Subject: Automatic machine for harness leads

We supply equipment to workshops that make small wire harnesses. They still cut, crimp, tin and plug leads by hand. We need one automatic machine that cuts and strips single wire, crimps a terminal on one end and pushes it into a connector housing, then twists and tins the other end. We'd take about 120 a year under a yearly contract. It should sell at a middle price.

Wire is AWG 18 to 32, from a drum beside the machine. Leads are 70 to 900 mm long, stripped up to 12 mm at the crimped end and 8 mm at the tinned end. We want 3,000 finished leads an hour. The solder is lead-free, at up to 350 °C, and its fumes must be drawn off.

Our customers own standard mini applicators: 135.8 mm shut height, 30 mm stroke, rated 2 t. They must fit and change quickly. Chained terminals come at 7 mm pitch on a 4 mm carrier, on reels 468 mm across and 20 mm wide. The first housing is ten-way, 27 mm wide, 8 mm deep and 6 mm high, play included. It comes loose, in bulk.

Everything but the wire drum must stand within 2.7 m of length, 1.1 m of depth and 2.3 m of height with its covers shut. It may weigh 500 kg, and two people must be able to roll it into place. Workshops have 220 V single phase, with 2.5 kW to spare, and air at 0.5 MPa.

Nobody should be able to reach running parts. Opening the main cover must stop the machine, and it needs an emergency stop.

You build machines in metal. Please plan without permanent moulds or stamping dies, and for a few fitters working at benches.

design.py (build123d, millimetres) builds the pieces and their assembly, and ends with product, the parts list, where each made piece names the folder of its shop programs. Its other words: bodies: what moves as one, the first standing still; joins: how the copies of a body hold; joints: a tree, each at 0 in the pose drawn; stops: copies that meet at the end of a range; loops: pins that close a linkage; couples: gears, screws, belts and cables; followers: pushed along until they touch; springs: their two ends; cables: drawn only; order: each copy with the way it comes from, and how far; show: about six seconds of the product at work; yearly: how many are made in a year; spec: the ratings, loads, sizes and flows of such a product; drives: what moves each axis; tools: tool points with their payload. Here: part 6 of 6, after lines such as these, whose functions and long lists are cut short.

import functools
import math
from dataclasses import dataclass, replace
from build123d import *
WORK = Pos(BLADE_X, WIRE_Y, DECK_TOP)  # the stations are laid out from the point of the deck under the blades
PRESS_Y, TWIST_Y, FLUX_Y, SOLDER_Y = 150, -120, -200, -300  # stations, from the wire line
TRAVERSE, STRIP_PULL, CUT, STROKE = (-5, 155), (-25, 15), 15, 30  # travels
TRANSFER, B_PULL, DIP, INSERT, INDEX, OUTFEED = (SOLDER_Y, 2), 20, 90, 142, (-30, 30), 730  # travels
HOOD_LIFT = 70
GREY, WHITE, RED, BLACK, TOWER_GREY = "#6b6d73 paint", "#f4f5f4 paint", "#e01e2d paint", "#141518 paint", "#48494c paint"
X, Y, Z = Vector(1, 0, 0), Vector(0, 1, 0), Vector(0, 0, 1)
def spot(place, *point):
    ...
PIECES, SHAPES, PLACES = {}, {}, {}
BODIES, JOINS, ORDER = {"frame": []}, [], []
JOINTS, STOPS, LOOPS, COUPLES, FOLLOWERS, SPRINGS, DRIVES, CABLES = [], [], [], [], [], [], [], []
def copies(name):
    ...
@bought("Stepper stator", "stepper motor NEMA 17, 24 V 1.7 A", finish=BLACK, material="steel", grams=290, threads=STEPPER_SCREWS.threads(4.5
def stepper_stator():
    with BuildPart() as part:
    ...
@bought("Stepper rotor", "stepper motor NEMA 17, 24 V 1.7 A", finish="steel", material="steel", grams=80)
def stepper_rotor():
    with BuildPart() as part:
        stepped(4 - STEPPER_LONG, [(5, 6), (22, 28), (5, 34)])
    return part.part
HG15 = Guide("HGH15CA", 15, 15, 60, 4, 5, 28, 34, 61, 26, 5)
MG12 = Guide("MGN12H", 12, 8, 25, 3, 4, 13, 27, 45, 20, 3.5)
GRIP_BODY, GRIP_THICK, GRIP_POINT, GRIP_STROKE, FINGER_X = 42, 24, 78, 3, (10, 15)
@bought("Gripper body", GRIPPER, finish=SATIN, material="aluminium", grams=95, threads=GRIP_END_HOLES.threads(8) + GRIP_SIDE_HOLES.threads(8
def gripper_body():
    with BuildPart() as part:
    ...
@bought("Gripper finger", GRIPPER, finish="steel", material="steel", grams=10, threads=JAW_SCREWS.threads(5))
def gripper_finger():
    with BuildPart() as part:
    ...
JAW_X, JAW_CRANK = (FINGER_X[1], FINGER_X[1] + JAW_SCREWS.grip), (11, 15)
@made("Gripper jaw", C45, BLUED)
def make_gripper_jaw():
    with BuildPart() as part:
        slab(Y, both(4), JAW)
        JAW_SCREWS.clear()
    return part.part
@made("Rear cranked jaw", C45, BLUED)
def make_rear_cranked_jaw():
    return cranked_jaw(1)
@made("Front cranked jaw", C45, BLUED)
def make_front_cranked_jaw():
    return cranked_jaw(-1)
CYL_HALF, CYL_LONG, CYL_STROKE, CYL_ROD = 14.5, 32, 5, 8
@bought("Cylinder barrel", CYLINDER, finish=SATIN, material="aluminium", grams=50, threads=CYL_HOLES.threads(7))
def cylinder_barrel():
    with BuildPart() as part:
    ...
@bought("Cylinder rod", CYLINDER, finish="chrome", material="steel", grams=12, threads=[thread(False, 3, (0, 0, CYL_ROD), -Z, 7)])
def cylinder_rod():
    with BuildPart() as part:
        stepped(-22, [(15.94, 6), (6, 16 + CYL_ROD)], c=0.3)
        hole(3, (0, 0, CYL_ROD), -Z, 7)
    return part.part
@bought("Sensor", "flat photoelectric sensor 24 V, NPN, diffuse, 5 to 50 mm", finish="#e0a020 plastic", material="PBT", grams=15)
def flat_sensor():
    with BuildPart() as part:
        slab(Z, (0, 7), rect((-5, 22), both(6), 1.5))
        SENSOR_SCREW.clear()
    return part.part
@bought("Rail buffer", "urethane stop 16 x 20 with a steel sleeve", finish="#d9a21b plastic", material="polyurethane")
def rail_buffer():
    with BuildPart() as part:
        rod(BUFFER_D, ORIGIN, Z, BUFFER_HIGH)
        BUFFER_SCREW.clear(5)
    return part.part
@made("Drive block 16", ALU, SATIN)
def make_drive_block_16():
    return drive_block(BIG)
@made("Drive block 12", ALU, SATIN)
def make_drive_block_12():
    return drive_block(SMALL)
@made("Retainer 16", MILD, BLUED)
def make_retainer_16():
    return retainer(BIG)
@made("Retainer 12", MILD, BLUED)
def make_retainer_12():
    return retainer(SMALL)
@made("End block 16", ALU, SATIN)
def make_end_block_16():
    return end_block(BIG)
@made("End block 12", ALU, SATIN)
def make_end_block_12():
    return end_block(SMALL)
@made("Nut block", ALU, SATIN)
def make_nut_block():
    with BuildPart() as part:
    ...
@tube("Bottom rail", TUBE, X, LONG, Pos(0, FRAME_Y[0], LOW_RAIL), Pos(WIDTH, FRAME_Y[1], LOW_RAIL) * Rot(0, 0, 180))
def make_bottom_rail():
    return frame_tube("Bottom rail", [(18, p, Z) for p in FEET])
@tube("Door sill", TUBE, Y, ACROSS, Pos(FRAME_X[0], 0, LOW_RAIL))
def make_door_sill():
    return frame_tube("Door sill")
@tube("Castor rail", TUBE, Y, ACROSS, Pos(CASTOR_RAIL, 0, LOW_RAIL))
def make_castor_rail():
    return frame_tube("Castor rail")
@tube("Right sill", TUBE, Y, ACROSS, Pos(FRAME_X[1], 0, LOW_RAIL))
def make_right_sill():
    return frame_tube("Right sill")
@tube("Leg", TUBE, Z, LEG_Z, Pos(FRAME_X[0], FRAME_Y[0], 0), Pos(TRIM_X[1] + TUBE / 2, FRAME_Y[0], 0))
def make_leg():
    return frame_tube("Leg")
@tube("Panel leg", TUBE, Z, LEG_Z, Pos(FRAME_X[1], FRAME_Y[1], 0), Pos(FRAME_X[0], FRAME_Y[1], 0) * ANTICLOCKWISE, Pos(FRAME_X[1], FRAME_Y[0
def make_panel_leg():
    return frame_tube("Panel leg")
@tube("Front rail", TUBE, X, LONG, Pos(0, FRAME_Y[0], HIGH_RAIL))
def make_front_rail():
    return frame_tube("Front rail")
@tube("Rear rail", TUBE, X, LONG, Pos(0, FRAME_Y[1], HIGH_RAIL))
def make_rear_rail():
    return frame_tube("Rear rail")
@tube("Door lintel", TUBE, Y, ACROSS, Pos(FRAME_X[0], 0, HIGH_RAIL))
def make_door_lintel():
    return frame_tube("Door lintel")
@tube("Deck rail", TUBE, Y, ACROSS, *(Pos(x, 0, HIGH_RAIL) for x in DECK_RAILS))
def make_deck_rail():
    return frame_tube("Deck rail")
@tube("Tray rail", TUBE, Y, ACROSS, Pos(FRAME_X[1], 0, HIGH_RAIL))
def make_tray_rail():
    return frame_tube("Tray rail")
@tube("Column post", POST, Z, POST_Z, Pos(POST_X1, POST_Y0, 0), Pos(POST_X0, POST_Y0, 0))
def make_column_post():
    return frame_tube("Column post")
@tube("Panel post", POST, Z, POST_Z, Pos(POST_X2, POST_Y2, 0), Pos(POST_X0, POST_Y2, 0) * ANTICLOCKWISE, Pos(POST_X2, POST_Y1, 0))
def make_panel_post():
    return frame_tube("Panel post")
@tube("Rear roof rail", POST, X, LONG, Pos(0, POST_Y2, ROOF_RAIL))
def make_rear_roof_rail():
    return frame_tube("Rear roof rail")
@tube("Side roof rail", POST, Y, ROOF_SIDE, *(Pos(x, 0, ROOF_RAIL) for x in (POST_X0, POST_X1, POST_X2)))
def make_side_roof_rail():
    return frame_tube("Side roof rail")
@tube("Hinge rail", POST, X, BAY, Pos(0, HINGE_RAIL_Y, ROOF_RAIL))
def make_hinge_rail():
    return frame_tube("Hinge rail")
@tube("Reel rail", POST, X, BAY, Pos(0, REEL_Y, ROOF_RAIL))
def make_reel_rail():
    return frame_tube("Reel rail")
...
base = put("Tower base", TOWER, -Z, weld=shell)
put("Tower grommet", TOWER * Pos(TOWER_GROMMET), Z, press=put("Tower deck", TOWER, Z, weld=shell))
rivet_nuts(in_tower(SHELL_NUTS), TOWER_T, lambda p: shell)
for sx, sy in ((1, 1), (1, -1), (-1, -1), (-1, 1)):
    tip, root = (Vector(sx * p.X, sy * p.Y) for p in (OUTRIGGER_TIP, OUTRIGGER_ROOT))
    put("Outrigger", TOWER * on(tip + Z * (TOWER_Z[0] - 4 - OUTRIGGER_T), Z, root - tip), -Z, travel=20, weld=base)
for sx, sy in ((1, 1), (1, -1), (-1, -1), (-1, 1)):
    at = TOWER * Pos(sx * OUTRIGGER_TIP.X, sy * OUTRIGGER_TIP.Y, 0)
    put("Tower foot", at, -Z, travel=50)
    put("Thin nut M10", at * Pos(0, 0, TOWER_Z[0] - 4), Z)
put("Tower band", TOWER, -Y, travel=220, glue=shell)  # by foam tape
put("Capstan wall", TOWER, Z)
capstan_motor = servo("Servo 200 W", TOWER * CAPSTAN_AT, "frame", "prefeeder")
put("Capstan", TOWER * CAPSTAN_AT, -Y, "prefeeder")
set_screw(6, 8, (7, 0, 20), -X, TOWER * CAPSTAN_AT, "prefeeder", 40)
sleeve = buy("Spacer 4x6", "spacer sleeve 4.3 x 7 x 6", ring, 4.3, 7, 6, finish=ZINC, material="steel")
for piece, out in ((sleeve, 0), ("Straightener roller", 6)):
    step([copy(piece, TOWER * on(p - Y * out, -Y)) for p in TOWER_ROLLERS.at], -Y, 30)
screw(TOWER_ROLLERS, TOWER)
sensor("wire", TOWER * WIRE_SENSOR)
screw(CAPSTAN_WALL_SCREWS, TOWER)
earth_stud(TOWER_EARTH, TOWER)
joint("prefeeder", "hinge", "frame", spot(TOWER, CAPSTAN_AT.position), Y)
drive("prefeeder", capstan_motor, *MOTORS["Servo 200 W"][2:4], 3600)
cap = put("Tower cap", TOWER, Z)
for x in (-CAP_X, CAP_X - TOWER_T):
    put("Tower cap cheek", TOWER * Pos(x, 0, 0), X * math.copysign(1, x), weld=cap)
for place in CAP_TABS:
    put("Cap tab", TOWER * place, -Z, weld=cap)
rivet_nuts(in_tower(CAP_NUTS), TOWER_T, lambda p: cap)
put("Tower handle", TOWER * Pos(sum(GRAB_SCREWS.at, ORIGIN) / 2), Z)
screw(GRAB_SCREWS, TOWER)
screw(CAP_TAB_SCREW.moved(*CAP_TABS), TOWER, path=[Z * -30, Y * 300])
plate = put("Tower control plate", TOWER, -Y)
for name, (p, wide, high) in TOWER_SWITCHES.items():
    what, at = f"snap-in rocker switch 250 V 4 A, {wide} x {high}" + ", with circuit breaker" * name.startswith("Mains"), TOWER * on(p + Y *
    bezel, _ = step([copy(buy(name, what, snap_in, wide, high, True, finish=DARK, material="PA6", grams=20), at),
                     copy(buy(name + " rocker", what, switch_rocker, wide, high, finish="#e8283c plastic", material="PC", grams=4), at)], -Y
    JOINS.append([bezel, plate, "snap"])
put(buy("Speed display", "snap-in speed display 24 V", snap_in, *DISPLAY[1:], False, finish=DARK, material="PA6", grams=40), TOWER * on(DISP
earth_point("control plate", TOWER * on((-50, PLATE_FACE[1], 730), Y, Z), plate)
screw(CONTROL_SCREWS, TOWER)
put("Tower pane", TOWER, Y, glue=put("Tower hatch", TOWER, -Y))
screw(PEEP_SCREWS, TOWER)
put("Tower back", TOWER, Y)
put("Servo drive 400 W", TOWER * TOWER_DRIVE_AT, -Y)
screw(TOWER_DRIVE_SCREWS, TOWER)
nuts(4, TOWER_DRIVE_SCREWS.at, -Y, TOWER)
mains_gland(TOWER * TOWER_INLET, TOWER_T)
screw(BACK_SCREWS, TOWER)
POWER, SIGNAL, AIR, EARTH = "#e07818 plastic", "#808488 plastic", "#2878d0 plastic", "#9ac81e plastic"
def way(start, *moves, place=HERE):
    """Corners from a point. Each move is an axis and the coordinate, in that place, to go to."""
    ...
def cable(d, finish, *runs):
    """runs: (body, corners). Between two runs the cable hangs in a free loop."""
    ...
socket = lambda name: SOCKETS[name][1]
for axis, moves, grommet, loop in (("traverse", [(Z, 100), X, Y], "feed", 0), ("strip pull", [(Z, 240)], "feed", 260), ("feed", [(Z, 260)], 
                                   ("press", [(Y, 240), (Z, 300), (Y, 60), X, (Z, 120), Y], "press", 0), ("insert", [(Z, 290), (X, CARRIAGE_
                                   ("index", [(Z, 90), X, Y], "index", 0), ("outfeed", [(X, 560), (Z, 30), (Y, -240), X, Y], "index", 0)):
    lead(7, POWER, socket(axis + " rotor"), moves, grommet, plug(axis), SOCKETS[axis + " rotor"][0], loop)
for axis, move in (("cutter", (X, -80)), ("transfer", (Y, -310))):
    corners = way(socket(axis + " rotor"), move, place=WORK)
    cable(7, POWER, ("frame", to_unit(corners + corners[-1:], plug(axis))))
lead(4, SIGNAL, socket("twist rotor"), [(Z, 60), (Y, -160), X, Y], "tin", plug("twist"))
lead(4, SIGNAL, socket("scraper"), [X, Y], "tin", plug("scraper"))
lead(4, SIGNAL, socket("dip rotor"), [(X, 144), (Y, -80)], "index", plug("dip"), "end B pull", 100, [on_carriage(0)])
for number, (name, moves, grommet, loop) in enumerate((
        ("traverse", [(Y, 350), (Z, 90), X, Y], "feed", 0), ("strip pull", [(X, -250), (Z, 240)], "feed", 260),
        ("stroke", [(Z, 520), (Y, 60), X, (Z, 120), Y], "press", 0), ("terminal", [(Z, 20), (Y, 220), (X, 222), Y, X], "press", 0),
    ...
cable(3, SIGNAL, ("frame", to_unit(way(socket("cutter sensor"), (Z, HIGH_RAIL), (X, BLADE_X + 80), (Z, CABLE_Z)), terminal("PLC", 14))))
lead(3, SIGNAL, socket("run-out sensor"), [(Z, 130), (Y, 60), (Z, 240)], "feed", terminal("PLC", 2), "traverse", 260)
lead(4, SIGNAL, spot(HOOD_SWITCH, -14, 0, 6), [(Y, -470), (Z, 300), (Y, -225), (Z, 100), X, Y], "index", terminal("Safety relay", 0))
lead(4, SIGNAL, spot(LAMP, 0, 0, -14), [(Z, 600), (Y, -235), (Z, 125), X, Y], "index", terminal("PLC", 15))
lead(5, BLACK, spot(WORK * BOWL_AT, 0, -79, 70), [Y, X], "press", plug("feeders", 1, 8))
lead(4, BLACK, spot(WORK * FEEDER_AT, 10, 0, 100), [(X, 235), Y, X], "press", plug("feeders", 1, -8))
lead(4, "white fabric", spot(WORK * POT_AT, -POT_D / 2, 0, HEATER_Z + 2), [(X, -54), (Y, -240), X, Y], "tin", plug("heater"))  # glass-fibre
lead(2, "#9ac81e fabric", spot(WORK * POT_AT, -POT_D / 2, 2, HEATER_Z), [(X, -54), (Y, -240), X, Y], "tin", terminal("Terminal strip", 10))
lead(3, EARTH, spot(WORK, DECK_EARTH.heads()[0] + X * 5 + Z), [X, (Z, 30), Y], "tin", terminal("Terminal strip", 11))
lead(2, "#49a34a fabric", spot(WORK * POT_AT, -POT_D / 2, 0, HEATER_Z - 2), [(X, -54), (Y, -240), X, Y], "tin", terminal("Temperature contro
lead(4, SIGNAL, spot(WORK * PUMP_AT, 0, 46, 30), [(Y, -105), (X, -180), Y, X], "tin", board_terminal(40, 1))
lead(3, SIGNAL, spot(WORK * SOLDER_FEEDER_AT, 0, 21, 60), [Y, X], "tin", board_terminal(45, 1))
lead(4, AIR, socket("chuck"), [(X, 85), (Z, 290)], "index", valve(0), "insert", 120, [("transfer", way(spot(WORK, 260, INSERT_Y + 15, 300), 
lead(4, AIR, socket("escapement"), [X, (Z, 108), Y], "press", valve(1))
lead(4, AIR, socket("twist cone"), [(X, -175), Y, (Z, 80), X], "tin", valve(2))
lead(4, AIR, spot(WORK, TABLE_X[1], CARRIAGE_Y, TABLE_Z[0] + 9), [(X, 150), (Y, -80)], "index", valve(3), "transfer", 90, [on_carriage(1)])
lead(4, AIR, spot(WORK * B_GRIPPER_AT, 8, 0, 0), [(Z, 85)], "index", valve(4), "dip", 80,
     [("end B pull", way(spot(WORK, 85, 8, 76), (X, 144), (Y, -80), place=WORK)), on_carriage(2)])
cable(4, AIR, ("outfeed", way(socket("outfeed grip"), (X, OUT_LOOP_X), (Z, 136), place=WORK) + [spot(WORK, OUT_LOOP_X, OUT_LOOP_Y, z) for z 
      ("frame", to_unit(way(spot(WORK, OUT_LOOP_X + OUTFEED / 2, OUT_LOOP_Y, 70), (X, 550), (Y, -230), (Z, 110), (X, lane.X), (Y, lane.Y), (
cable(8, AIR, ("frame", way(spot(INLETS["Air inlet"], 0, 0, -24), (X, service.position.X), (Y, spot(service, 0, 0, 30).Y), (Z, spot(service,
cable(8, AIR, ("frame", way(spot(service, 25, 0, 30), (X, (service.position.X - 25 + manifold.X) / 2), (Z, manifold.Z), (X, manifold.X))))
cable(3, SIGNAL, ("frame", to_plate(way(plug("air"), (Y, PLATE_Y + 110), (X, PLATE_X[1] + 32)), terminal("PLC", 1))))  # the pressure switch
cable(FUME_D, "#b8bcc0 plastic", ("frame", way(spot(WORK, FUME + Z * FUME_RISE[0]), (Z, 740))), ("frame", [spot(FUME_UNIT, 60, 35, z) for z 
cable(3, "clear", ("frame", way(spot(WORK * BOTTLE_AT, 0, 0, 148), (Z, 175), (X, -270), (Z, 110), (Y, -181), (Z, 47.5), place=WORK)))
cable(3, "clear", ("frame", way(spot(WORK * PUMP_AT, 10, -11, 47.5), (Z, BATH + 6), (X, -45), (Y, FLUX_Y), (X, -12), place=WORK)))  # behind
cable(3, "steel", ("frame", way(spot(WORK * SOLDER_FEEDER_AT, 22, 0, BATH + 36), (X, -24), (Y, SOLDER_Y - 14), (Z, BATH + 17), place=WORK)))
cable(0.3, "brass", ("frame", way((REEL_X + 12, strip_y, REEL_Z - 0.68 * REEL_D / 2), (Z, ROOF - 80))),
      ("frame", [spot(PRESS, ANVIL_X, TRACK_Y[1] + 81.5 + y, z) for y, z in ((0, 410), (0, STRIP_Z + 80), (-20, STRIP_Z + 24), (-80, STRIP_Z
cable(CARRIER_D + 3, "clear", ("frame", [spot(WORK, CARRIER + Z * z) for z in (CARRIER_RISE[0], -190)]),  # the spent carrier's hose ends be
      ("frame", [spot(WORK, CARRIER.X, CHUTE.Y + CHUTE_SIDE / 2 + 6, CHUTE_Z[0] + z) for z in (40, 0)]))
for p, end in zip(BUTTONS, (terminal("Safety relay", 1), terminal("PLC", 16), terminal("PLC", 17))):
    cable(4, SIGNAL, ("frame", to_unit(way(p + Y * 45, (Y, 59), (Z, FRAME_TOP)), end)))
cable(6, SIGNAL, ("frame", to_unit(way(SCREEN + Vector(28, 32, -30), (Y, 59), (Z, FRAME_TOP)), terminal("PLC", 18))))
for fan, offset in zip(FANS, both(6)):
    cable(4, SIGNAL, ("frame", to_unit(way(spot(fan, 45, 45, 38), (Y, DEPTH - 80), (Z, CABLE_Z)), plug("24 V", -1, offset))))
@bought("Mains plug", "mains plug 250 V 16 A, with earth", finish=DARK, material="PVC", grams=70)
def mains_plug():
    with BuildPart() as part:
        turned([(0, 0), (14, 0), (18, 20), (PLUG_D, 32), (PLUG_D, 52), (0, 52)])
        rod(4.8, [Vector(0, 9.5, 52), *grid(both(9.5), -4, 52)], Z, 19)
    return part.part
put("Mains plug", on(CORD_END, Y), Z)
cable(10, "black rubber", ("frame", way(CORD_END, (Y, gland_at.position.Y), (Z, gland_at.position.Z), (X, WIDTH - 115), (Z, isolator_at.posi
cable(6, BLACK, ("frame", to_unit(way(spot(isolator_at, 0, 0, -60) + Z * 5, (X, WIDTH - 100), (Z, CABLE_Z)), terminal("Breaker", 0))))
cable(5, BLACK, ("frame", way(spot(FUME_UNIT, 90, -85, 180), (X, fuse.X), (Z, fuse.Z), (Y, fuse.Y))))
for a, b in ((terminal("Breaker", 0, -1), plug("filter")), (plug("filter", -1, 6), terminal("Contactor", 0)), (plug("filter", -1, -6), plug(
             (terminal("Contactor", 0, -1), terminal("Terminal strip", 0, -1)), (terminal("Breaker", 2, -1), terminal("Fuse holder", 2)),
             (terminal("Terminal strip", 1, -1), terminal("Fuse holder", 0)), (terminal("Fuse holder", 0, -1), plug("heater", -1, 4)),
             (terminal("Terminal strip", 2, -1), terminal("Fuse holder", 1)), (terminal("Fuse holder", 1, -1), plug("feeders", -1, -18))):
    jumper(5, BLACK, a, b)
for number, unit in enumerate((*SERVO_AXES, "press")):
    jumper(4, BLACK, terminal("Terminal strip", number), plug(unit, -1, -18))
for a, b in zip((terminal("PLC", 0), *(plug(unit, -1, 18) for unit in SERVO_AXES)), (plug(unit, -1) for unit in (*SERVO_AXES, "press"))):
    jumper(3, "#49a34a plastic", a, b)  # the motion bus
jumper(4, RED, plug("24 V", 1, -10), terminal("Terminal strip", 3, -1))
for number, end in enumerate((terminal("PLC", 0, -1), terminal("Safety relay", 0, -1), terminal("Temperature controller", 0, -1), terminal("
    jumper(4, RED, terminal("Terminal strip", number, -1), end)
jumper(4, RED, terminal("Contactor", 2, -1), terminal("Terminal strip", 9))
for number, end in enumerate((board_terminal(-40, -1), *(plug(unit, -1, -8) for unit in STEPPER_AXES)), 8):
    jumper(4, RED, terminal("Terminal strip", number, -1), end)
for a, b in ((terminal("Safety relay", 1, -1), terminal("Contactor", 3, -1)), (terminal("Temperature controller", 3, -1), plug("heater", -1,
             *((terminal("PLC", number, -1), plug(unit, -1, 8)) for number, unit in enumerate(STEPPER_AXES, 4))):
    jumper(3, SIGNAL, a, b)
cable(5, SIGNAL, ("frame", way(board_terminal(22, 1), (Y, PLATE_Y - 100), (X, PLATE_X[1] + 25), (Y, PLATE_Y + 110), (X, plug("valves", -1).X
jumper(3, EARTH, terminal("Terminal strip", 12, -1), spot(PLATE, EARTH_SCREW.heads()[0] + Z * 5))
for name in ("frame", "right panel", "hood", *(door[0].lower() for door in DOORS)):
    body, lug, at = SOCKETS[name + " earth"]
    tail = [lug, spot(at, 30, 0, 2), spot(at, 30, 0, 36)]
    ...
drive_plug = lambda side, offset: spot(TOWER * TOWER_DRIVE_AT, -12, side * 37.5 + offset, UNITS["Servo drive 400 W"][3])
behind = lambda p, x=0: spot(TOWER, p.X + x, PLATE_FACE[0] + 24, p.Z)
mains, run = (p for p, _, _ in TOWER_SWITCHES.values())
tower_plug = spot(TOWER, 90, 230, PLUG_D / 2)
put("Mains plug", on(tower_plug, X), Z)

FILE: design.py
cable(7, "black rubber", ("frame", way(tower_plug, (X, 0), (Z, 160), (Y, 30), (X, mains.X + 10), (Z, mains.Z), (Y, PLATE_FACE[0] + 24), place=TOWER)))
lug = TOWER_EARTH.heads()[0]
cable(3, EARTH, ("frame", way(behind(mains) + Z * 12, (Y, PLATE_FACE[0] + 50), (Z, 820), (X, lug.X), (Y, lug.Y), (Z, lug.Z - 5), place=TOWER)))
cable(3, EARTH, ("frame", way(socket("control plate earth"), (Z, 765), (Y, PLATE_FACE[0] + 55), (X, mains.X - 14), (Z, mains.Z + 12), (Y, PLATE_FACE[0] + 24), place=TOWER)))
for d, start, end in ((4, behind(mains, -10), drive_plug(1, 0)), (4, behind(run), drive_plug(-1, 20)), (2, behind(DISPLAY[0], 30), drive_plug(-1, -20))):
    cable(d, BLACK, ("frame", way(start, (Y, (start.Y + end.Y) / 2), (X, end.X), (Z, end.Z), (Y, end.Y))))
for d, finish, name, moves, end in ((7, POWER, "prefeeder", [(Z, 1020), (Y, 70), (X, 66), (Z, 960), (Y, 20)], drive_plug(1, 20)),
                                    (3, SIGNAL, "wire sensor", [(Z, 905), (X, -115), (Y, 70), (X, 78), (Y, 20)], drive_plug(-1, 0))):
    corners = way(socket(name), *moves, (Z, 790), place=TOWER)
    cable(d, finish, ("frame", corners[:-1] + way(corners[-1], (X, end.X), (Y, end.Y - 4 * d), (Z, end.Z), (Y, end.Y))))

if __name__ == "__main__":
    assembly = Compound(children=[
        *copies("Bottom rail"),  # Bottom rail
        *copies("Door sill"),  # Door sill
        *copies("Castor rail"),  # Castor rail
        *copies("Right sill"),  # Right sill
        *copies("Leg"),  # Leg
        *copies("Panel leg"),  # Panel leg
        *copies("Front rail"),  # Front rail
        *copies("Rear rail"),  # Rear rail
        *copies("Door lintel"),  # Door lintel
        *copies("Deck rail"),  # Deck rail
        *copies("Tray rail"),  # Tray rail
        *copies("Column post"),  # Column post
        *copies("Panel post"),  # Panel post
        *copies("Rear roof rail"),  # Rear roof rail
        *copies("Side roof rail"),  # Side roof rail
        *copies("Hinge rail"),  # Hinge rail
        *copies("Reel rail"),  # Reel rail
        *copies("Hanging post"),  # Hanging post
        *copies("Deck pad"),  # Deck pad
        *copies("Foot pad"),  # Foot pad
        *copies("Castor pad"),  # Castor pad
        *copies("Door lug"),  # Door lug
        *copies("Column panel"),  # Column panel
        *copies("Left panel"),  # Left panel
        *copies("Rivet nut M4 for 3 mm"),  # Rivet nut M4 for 3 mm
        *copies("Rivet nut M6 for 3 mm"),  # Rivet nut M6 for 3 mm
        *copies("Rivet nut M5 for 3 mm"),  # Rivet nut M5 for 3 mm
        *copies("Levelling foot"),  # Levelling foot
        *copies("Thin nut M16"),  # Thin nut M16
        *copies("Castor fork"),  # Castor fork
        *copies("Castor wheel"),  # Castor wheel
        *copies("Floor"),  # Floor
        *copies("Weld stud"),  # Weld stud
        *copies("Earth lug"),  # Earth lug
        *copies("Nut M5"),  # Nut M5
        *copies("Fume extractor"),  # Fume extractor
        *copies("Cap screw M6x12"),  # Cap screw M6x12
        *copies("Electrical plate"),  # Electrical plate
        *copies("Edge trim 260"),  # Edge trim 260
        *copies("Edge trim 400"),  # Edge trim 400
        *copies("Standoff M3x10"),  # Standoff M3x10
        *copies("Interface board"),  # Interface board
        *copies("Button screw M3x6"),  # Button screw M3x6
        *copies("Servo drive 400 W"),  # Servo drive 400 W
        *copies("Cap screw M4x8"),  # Cap screw M4x8
        *copies("Servo drive 750 W"),  # Servo drive 750 W
        *copies("Feeder controller"),  # Feeder controller
        *copies("Mains filter"),  # Mains filter
        *copies("Power supply"),  # Power supply
        *copies("Stepper driver"),  # Stepper driver
        *copies("Solid-state relay"),  # Solid-state relay
        *copies("Valve manifold"),  # Valve manifold
        *copies("Air service unit"),  # Air service unit
        *copies("Duct"),  # Duct
        *copies("Button screw M4x6"),  # Button screw M4x6
        *copies("Cap screw M5x12"),  # Cap screw M5x12
        *copies("DIN rail"),  # DIN rail
        *copies("Breaker"),  # Breaker
        *copies("Contactor"),  # Contactor
        *copies("Safety relay"),  # Safety relay
        *copies("Temperature controller"),  # Temperature controller
        *copies("PLC"),  # PLC
        *copies("Terminal strip"),  # Terminal strip
        *copies("Fuse holder"),  # Fuse holder
        *copies("Cap screw M6x16"),  # Cap screw M6x16
        *copies("Button screw M5x10"),  # Button screw M5x10
        *copies("Deck"),  # Deck
        *copies("Grommet"),  # Grommet
        *copies("Cutter column"),  # Cutter column
        *copies("Rail 15x180"),  # Rail 15x180
        *copies("Cap screw M4x20"),  # Cap screw M4x20
        *copies("Guide block 15"),  # Guide block 15
        *copies("Drive packing"),  # Drive packing
        *copies("End packing"),  # End packing
        *copies("Drive block 16"),  # Drive block 16
        *copies("Bearing 7001 outer"),  # Bearing 7001 outer
        *copies("Bearing 7001 inner"),  # Bearing 7001 inner
        *copies("Retainer 16"),  # Retainer 16
        *copies("Cap screw M4x12"),  # Cap screw M4x12
        *copies("Bumper 16"),  # Bumper 16
        *copies("Cutter screw"),  # Cutter screw
        *copies("Lower blade slide"),  # Lower blade slide
        *copies("Ball nut 16x5 twin"),  # Ball nut 16x5 twin
        *copies("Cap screw M5x20"),  # Cap screw M5x20
        *copies("Upper blade slide"),  # Upper blade slide
        *copies("Lock nut M12"),  # Lock nut M12
        *copies("Coupling 30"),  # Coupling 30
        *copies("Braked servo 400 W stator"),  # Braked servo 400 W stator
        *copies("Braked servo 400 W rotor"),  # Braked servo 400 W rotor
        *copies("Cap screw M5x16"),  # Cap screw M5x16
        *copies("Set screw M4x6"),  # Set screw M4x6
        *copies("Sensor"),  # Sensor
        *copies("Cap screw M3x12"),  # Cap screw M3x12
        *copies("End block 16"),  # End block 16
        *copies("Bearing 6000 outer"),  # Bearing 6000 outer
        *copies("Bearing 6000 inner"),  # Bearing 6000 inner
        *copies("Cap screw M6x80"),  # Cap screw M6x80
        *copies("Cap screw M5x65"),  # Cap screw M5x65
        *copies("Cap screw M4x40"),  # Cap screw M4x40
        *copies("Stripping blade"),  # Stripping blade
        *copies("Blade spacer B"),  # Blade spacer B
        *copies("Cutting blade"),  # Cutting blade
        *copies("Blade spacer A"),  # Blade spacer A
        *copies("Cap screw M4x30"),  # Cap screw M4x30
        *copies("Cap screw M8x30"),  # Cap screw M8x30
        *copies("Rail riser"),  # Rail riser
        *copies("Rail 15x340"),  # Rail 15x340
        *copies("Cap screw M4x60"),  # Cap screw M4x60
        *copies("Traverse screw"),  # Traverse screw
        *copies("Nut block"),  # Nut block
        *copies("Ball nut 16x16"),  # Ball nut 16x16
        *copies("Servo 400 W stator"),  # Servo 400 W stator
        *copies("Servo 400 W rotor"),  # Servo 400 W rotor
        *copies("Cap screw M6x60"),  # Cap screw M6x60
        *copies("Cap screw M5x50"),  # Cap screw M5x50
        *copies("Traverse plate"),  # Traverse plate
        *copies("Straightener post"),  # Straightener post
        *copies("Cap screw M6x20"),  # Cap screw M6x20
        *copies("Strip pull screw"),  # Strip pull screw
        *copies("Ball nut 16x10"),  # Ball nut 16x10
        *copies("Servo 200 W stator"),  # Servo 200 W stator
        *copies("Servo 200 W rotor"),  # Servo 200 W rotor
        *copies("Straightener body"),  # Straightener body
        *copies("Straightener roller"),  # Straightener roller
        *copies("Cap screw M4x16"),  # Cap screw M4x16
        *copies("Feed head body"),  # Feed head body
        *copies("Cap screw M5x40"),  # Cap screw M5x40
        *copies("Rail 12x175"),  # Rail 12x175
        *copies("Cap screw M3x10"),  # Cap screw M3x10
        *copies("Guide block 12"),  # Guide block 12
        *copies("Feed head base"),  # Feed head base
        *copies("Feed motor plate"),  # Feed motor plate
        *copies("Bearing 6900 outer"),  # Bearing 6900 outer
        *copies("Bearing 6900 inner"),  # Bearing 6900 inner
        *copies("Rocker"),  # Rocker
        *copies("Lift lever"),  # Lift lever
        *copies("Pinch spring"),  # Pinch spring
        *copies("Shoulder screw 8x24.2"),  # Shoulder screw 8x24.2
        *copies("Pressure knob"),  # Pressure knob
        *copies("Thin nut M12"),  # Thin nut M12
        *copies("Lower feed shaft"),  # Lower feed shaft
        *copies("Feed roller"),  # Feed roller
        *copies("Roller tyre"),  # Roller tyre
        *copies("Feed gear"),  # Feed gear
        *copies("Upper feed shaft"),  # Upper feed shaft
        *copies("Pulley 5M 40T bore 10"),  # Pulley 5M 40T bore 10
        *copies("Pulley 5M 20T bore 14"),  # Pulley 5M 20T bore 14
        *copies("Feed belt"),  # Feed belt
        *copies("Tube clamp"),  # Tube clamp
        *copies("Entry tube"),  # Entry tube
        *copies("Cap screw M4x25"),  # Cap screw M4x25
        *copies("Nozzle"),  # Nozzle
        *copies("Feed head cover"),  # Feed head cover
        *copies("Button screw M4x8"),  # Button screw M4x8
        *copies("Carrier tube"),  # Carrier tube
        *copies("Carrier tube foot"),  # Carrier tube foot
        *copies("Press body"),  # Press body
        *copies("Needle bearing NK35/30"),  # Needle bearing NK35/30
        *copies("Needle bearing NK35/20"),  # Needle bearing NK35/20
        *copies("Crankshaft"),  # Crankshaft
        *copies("Thrust washer"),  # Thrust washer
        *copies("Key"),  # Key
        *copies("Gearbox case"),  # Gearbox case
        *copies("Gearbox output"),  # Gearbox output
        *copies("Gearbox input"),  # Gearbox input
        *copies("Cap screw M6x25"),  # Cap screw M6x25
        *copies("Braked servo 750 W stator"),  # Braked servo 750 W stator
        *copies("Braked servo 750 W rotor"),  # Braked servo 750 W rotor
        *copies("Set screw M5x6"),  # Set screw M5x6
        *copies("Connecting rod"),  # Connecting rod
        *copies("Wrist bush"),  # Wrist bush
        *copies("Needle bearing NK30/20"),  # Needle bearing NK30/20
        *copies("Ram"),  # Ram
        *copies("Wrist pin"),  # Wrist pin
        *copies("Ram claw"),  # Ram claw
        *copies("Gib"),  # Gib
        *copies("Cap screw M8x35"),  # Cap screw M8x35
        *copies("Applicator base"),  # Applicator base
        *copies("Applicator body"),  # Applicator body
        *copies("Cap screw M8x20"),  # Cap screw M8x20
        *copies("Anvil"),  # Anvil
        *copies("Shear spring"),  # Shear spring
        *copies("Floating shear"),  # Floating shear
        *copies("Shear guide"),  # Shear guide
        *copies("Applicator ram"),  # Applicator ram
        *copies("Dowel 5x30"),  # Dowel 5x30
        *copies("T-head"),  # T-head
        *copies("Thin nut M10"),  # Thin nut M10
        *copies("Conductor punch"),  # Conductor punch
        *copies("Insulation punch"),  # Insulation punch
        *copies("Shear punch"),  # Shear punch
        *copies("Applicator gib"),  # Applicator gib
        *copies("Cap screw M4x10"),  # Cap screw M4x10
        *copies("Strip track"),  # Strip track
        *copies("Drag spring"),  # Drag spring
        *copies("Cap screw M3x6"),  # Cap screw M3x6
        *copies("Strip guide"),  # Strip guide
        *copies("Button screw M4x10"),  # Button screw M4x10
        *copies("Feed lever"),  # Feed lever
        *copies("Shoulder screw 8x6.1"),  # Shoulder screw 8x6.1
        *copies("Feed finger"),  # Feed finger
        *copies("Cap screw M12x35"),  # Cap screw M12x35
        *copies("Rail 15x380"),  # Rail 15x380
        *copies("Rail buffer"),  # Rail buffer
        *copies("Cap screw M5x25"),  # Cap screw M5x25
        *copies("Idler wheel"),  # Idler wheel
        *copies("Idler stud"),  # Idler stud
        *copies("Transfer belt"),  # Transfer belt
        *copies("Belt clamp block"),  # Belt clamp block
        *copies("Belt clamp plate"),  # Belt clamp plate
        *copies("Transfer carriage"),  # Transfer carriage
        *copies("Insert pillar"),  # Insert pillar
        *copies("Slide table base"),  # Slide table base
        *copies("Slide table top"),  # Slide table top
        *copies("Dip bracket"),  # Dip bracket
        *copies("Bearing 688 outer"),  # Bearing 688 outer
        *copies("Bearing 688 inner"),  # Bearing 688 inner
        *copies("Dip shaft"),  # Dip shaft
        *copies("Stepper stator"),  # Stepper stator
        *copies("Stepper rotor"),  # Stepper rotor
        *copies("Cap screw M3x8"),  # Cap screw M3x8
        *copies("Pulley 2GT 100T bore 8"),  # Pulley 2GT 100T bore 8
        *copies("Set screw M3x3"),  # Set screw M3x3
        *copies("Pulley 2GT 20T bore 5"),  # Pulley 2GT 20T bore 5
        *copies("Dip belt"),  # Dip belt
        *copies("Gripper body"),  # Gripper body
        *copies("Gripper finger"),  # Gripper finger
        *copies("Rear cranked jaw"),  # Rear cranked jaw
        *copies("Front cranked jaw"),  # Front cranked jaw
        *copies("Dip arm"),  # Dip arm
        *copies("Twister stand"),  # Twister stand
        *copies("Bearing 6801 outer"),  # Bearing 6801 outer
        *copies("Bearing 6801 inner"),  # Bearing 6801 inner
        *copies("Twist spindle"),  # Twist spindle
        *copies("Twist finger"),  # Twist finger
        *copies("Dowel 3x16"),  # Dowel 3x16
        *copies("Finger spring"),  # Finger spring
        *copies("Pulley 2GT 40T bore 12"),  # Pulley 2GT 40T bore 12
        *copies("Pulley 2GT 40T bore 5"),  # Pulley 2GT 40T bore 5
        *copies("Twist belt"),  # Twist belt
        *copies("Cone cylinder plate"),  # Cone cylinder plate
        *copies("Cylinder barrel"),  # Cylinder barrel
        *copies("Cylinder rod"),  # Cylinder rod
        *copies("Cone rod"),  # Cone rod
        *copies("Flux cup"),  # Flux cup
        *copies("Cap screw M8x40"),  # Cap screw M8x40
        *copies("Dross tray"),  # Dross tray
        *copies("Solder pot"),  # Solder pot
        *copies("Ceramic standoff"),  # Ceramic standoff
        *copies("Cartridge heater"),  # Cartridge heater
        *copies("Set screw M6x8"),  # Set screw M6x8
        *copies("Spacer M5x70"),  # Spacer M5x70
        *copies("Scraper plate"),  # Scraper plate
        *copies("Scraper arm"),  # Scraper arm
        *copies("Scraper blade"),  # Scraper blade
        *copies("Fume pipe"),  # Fume pipe
        *copies("Fume pipe flange"),  # Fume pipe flange
        *copies("Flux pump"),  # Flux pump
        *copies("Flux bottle"),  # Flux bottle
        *copies("Solder feeder"),  # Solder feeder
        *copies("Rail 12x125"),  # Rail 12x125
        *copies("Drive block 12"),  # Drive block 12
        *copies("Bearing 708 outer"),  # Bearing 708 outer
        *copies("Bearing 708 inner"),  # Bearing 708 inner
        *copies("Retainer 12"),  # Retainer 12
        *copies("Bumper 12"),  # Bumper 12
        *copies("Index screw"),  # Index screw
        *copies("Sled"),  # Sled
        *copies("Ball nut 12x5"),  # Ball nut 12x5
        *copies("Lock nut M8"),  # Lock nut M8
        *copies("Coupling 20"),  # Coupling 20
        *copies("Servo 100 W stator"),  # Servo 100 W stator
        *copies("Servo 100 W rotor"),  # Servo 100 W rotor
        *copies("Set screw M3x5"),  # Set screw M3x5
        *copies("End block 12"),  # End block 12
        *copies("Bearing 608 outer"),  # Bearing 608 outer
        *copies("Bearing 608 inner"),  # Bearing 608 inner
        *copies("Nest post"),  # Nest post
        *copies("Nest"),  # Nest
        *copies("Nest cover"),  # Nest cover
        *copies("Ball plunger"),  # Ball plunger
        *copies("Cap screw M4x50"),  # Cap screw M4x50
        *copies("Cap screw M4x45"),  # Cap screw M4x45
        *copies("Cap screw M3x30"),  # Cap screw M3x30
        *copies("Feeder riser"),  # Feeder riser
        *copies("Linear feeder"),  # Linear feeder
        *copies("Cap screw M5x85"),  # Cap screw M5x85
        *copies("Housing track"),  # Housing track
        *copies("Bowl drive"),  # Bowl drive
        *copies("Cap screw M6x30"),  # Cap screw M6x30
        *copies("Bowl"),  # Bowl
        *copies("Bowl spacer"),  # Bowl spacer

        *copies("Bowl floor"),  # Bowl floor
        *copies("Bowl track"),  # Bowl track
        *copies("Bowl fence"),  # Bowl fence
        *copies("Cap screw M10x25"),  # Cap screw M10x25
        *copies("Insert plate"),  # Insert plate
        *copies("Rail 12x195"),  # Rail 12x195
        *copies("Insert screw"),  # Insert screw
        *copies("Ball nut 12x20"),  # Ball nut 12x20
        *copies("Gripper jaw"),  # Gripper jaw
        *copies("Chuck arm"),  # Chuck arm
        *copies("Cap screw M5x30"),  # Cap screw M5x30
        *copies("Outfeed post"),  # Outfeed post
        *copies("Cap screw M6x35"),  # Cap screw M6x35
        *copies("Cap screw M10x20"),  # Cap screw M10x20
        *copies("Scrap chute"),  # Scrap chute
        *copies("Chute flange"),  # Chute flange
        *copies("Scrap bin"),  # Scrap bin
        *copies("Outfeed beam"),  # Outfeed beam
        *copies("Rail 15x850"),  # Rail 15x850
        *copies("Outfeed belt"),  # Outfeed belt
        *copies("Outfeed carriage"),  # Outfeed carriage
        *copies("Outfeed cover"),  # Outfeed cover
        *copies("Spacer 5x20"),  # Spacer 5x20
        *copies("Fascia"),  # Fascia
        *copies("Cap screw M5x35"),  # Cap screw M5x35
        *copies("Apron"),  # Apron
        *copies("Trim cheek"),  # Trim cheek
        *copies("Trim tab"),  # Trim tab
        *copies("Trim face"),  # Trim face
        *copies("Side band"),  # Side band
        *copies("Side window"),  # Side window
        *copies("Screen case"),  # Screen case
        *copies("Screen glass"),  # Screen glass
        *copies("Stop button"),  # Stop button
        *copies("Panel nut M22"),  # Panel nut M22
        *copies("Reset button"),  # Reset button
        *copies("Start button"),  # Start button
        *copies("Catch"),  # Catch
        *copies("Pivot washer"),  # Pivot washer
        *copies("Left front door"),  # Left front door
        *copies("Shoulder screw 8x4"),  # Shoulder screw 8x4
        *copies("Right front door"),  # Right front door
        *copies("Latch"),  # Latch
        *copies("Hatch door"),  # Hatch door
        *copies("Hatch pane"),  # Hatch pane
        *copies("Vent door"),  # Vent door
        *copies("Right panel"),  # Right panel
        *copies("Isolator"),  # Isolator
        *copies("Mains gland"),  # Mains gland
        *copies("Panel nut M20"),  # Panel nut M20
        *copies("Air inlet"),  # Air inlet
        *copies("Panel nut M16"),  # Panel nut M16
        *copies("Tray"),  # Tray
        *copies("Tray end"),  # Tray end
        *copies("Bin"),  # Bin
        *copies("Roof"),  # Roof
        *copies("Lamp pole"),  # Lamp pole
        *copies("Green lamp"),  # Green lamp
        *copies("Amber lamp"),  # Amber lamp
        *copies("Red lamp"),  # Red lamp
        *copies("Lamp cap"),  # Lamp cap
        *copies("Reel foot"),  # Reel foot
        *copies("Reel arm"),  # Reel arm
        *copies("Reel hub"),  # Reel hub
        *copies("Reel disc"),  # Reel disc
        *copies("Terminal reel"),  # Terminal reel
        *copies("Hood buffer"),  # Hood buffer
        *copies("Hood switch"),  # Hood switch
        *copies("Hood"),  # Hood
        *copies("Hood cheek"),  # Hood cheek
        *copies("Hood handle"),  # Hood handle
        *copies("Strut bracket"),  # Strut bracket
        *copies("Hood window"),  # Hood window
        *copies("Switch magnet"),  # Switch magnet
        *copies("Hinge foot"),  # Hinge foot
        *copies("Hinge leaf"),  # Hinge leaf
        *copies("Strut barrel"),  # Strut barrel
        *copies("Strut rod"),  # Strut rod
        *copies("Shoulder screw 8x24"),  # Shoulder screw 8x24
        *copies("Shoulder screw 8x12"),  # Shoulder screw 8x12
        *copies("Rear panel"),  # Rear panel
        *copies("Fan"),  # Fan
        *copies("Tower shell"),  # Tower shell
        *copies("Tower base"),  # Tower base
        *copies("Tower deck"),  # Tower deck
        *copies("Tower grommet"),  # Tower grommet
        *copies("Rivet nut M4 for 2 mm"),  # Rivet nut M4 for 2 mm
        *copies("Outrigger"),  # Outrigger
        *copies("Tower foot"),  # Tower foot
        *copies("Tower band"),  # Tower band
        *copies("Capstan wall"),  # Capstan wall
        *copies("Capstan"),  # Capstan
        *copies("Spacer 4x6"),  # Spacer 4x6
        *copies("Tower cap"),  # Tower cap
        *copies("Tower cap cheek"),  # Tower cap cheek
        *copies("Cap tab"),  # Cap tab
        *copies("Tower handle"),  # Tower handle
        *copies("Tower control plate"),  # Tower control plate
        *copies("Mains switch"),  # Mains switch
        *copies("Mains switch rocker"),  # Mains switch rocker
        *copies("Run switch"),  # Run switch
        *copies("Run switch rocker"),  # Run switch rocker
        *copies("Speed display"),  # Speed display
        *copies("Tower hatch"),  # Tower hatch
        *copies("Tower pane"),  # Tower pane
        *copies("Tower back"),  # Tower back
        *copies("Nut M4"),  # Nut M4
        *copies("Mains plug"),  # Mains plug
    ])

product = {
    "name": "Wire crimping, tinning and housing insertion machine",
    "yearly": 120,

    "pieces": {name: PIECES[name] for name in PLACES},
    "bodies": BODIES, "joins": JOINS, "joints": JOINTS, "stops": STOPS, "loops": LOOPS, "couples": COUPLES,
    "followers": FOLLOWERS, "springs": SPRINGS, "drives": DRIVES, "cables": CABLES, "order": ORDER,
    "tools": [{"on": "Rear cranked jaw-1", "at": spot(WORK * B_GRIPPER_AT, 0, sum(JAW_CRANK) / 2, GRIP_POINT), "payload_kg": 0.015},
              {"on": "Gripper jaw-1", "at": spot(WORK * CHUCK_AT, 0, 0, GRIP_POINT), "payload_kg": 0.2},
              {"on": "Gripper jaw-3", "at": spot(OUT * OUT_GRIPPER_AT, 0, 0, GRIP_POINT), "payload_kg": 0.2}],
    "show": [
        {"move": {"hood": HOOD_LIFT}, "seconds": 0.6},
        {"move": {"strip pull": 3 - STRIP_A, "index": 24}, "seconds": 0.15},  # end A is stripped 3 mm, while a housing enters the nest
        {"move": {"cutter": CUT - 0.5, "escapement": CYL_STROKE}, "seconds": 0.2},
        {"move": {"strip pull": -STRIP_A - 4, "index": INDEX[1]}, "seconds": 0.15},
        {"move": {"cutter": 0, "traverse": PRESS_Y, "index": -4}, "seconds": 0.3},
        {"move": {"strip pull": 0}, "seconds": 0.15},
        {"move": {"press": 360}, "seconds": 0.5, "steady": True},
        {"move": {"strip pull": STRIP_PULL[0]}, "seconds": 0.1},  # the terminal is drawn back, to pass the carrier tube and the cutter
        {"move": {"traverse": 0}, "seconds": 0.3},
        {"move": {"strip pull": 0}, "seconds": 0.1},
        {"move": {"feed": 190, "prefeeder": 110, "chuck": GRIP_STROKE}, "seconds": 0.2},
        {"move": {"feed": 860, "prefeeder": 490, "insert": 60}, "seconds": 0.3},  # a lead of 300 mm
        {"move": {"end B grip": GRIP_STROKE, "cutter": BLADE_ROOT["Cutting blade"] + 0.5}, "seconds": 0.15},
        {"move": {"strip pull": 3 - STRIP_A}, "seconds": 0.1},  # the next lead's end A goes back before the stripping blades bite
        {"move": {"cutter": CUT - 0.5}, "seconds": 0.05},
        {"move": {"end B pull": B_PULL, "strip pull": -STRIP_A - 4}, "seconds": 0.15},
        {"move": {"cutter": 0, "transfer": TWIST_Y}, "seconds": 0.25},
        {"move": {"end B pull": 0}, "seconds": 0.15},
        {"move": {"twist cone": CYL_STROKE, "twist": 720}, "seconds": 0.3},
        {"move": {"end B pull": B_PULL, "twist cone": 0}, "seconds": 0.15},
        {"move": {"transfer": FLUX_Y, "scraper": 360}, "seconds": 0.3},
        {"move": {"dip": DIP}, "seconds": 0.15},
        {"move": {"dip": 60}, "seconds": 0.1},
        {"move": {"transfer": SOLDER_Y}, "seconds": 0.2},
        {"move": {"dip": DIP}, "seconds": 0.15},
        {"move": {"dip": 0}, "seconds": 0.15},
        {"move": {"transfer": 0, "end B grip": 0}, "seconds": 0.3},
        {"move": {"insert": INSERT}, "seconds": 0.25},
        {"move": {"index": INDEX[0]}, "seconds": 0.15},  # the full housing leaves the nest, and goes to the outfeed
        {"move": {"insert": 76}, "seconds": 0.15},
        {"move": {"transfer": SOLDER_Y}, "seconds": 0.3},
        {"move": {"outfeed grip": GRIP_STROKE, "chuck": 0, "insert": 0}, "seconds": 0.15},
        {"move": {"transfer": 0, "end B pull": 0}, "seconds": 0.3},
        {"move": {"outfeed": OUTFEED}, "seconds": 0.6},
    ],
    "spec": {"size": [None, 950, 2100], "grams": 450000, "volts": 220, "watts": 2500, "hot": {"Cartridge heater-1": 350},
             "loads": [{"on": "Ram-1", "newtons": 19600, "way": Z}]},  # the press's 2 t
}
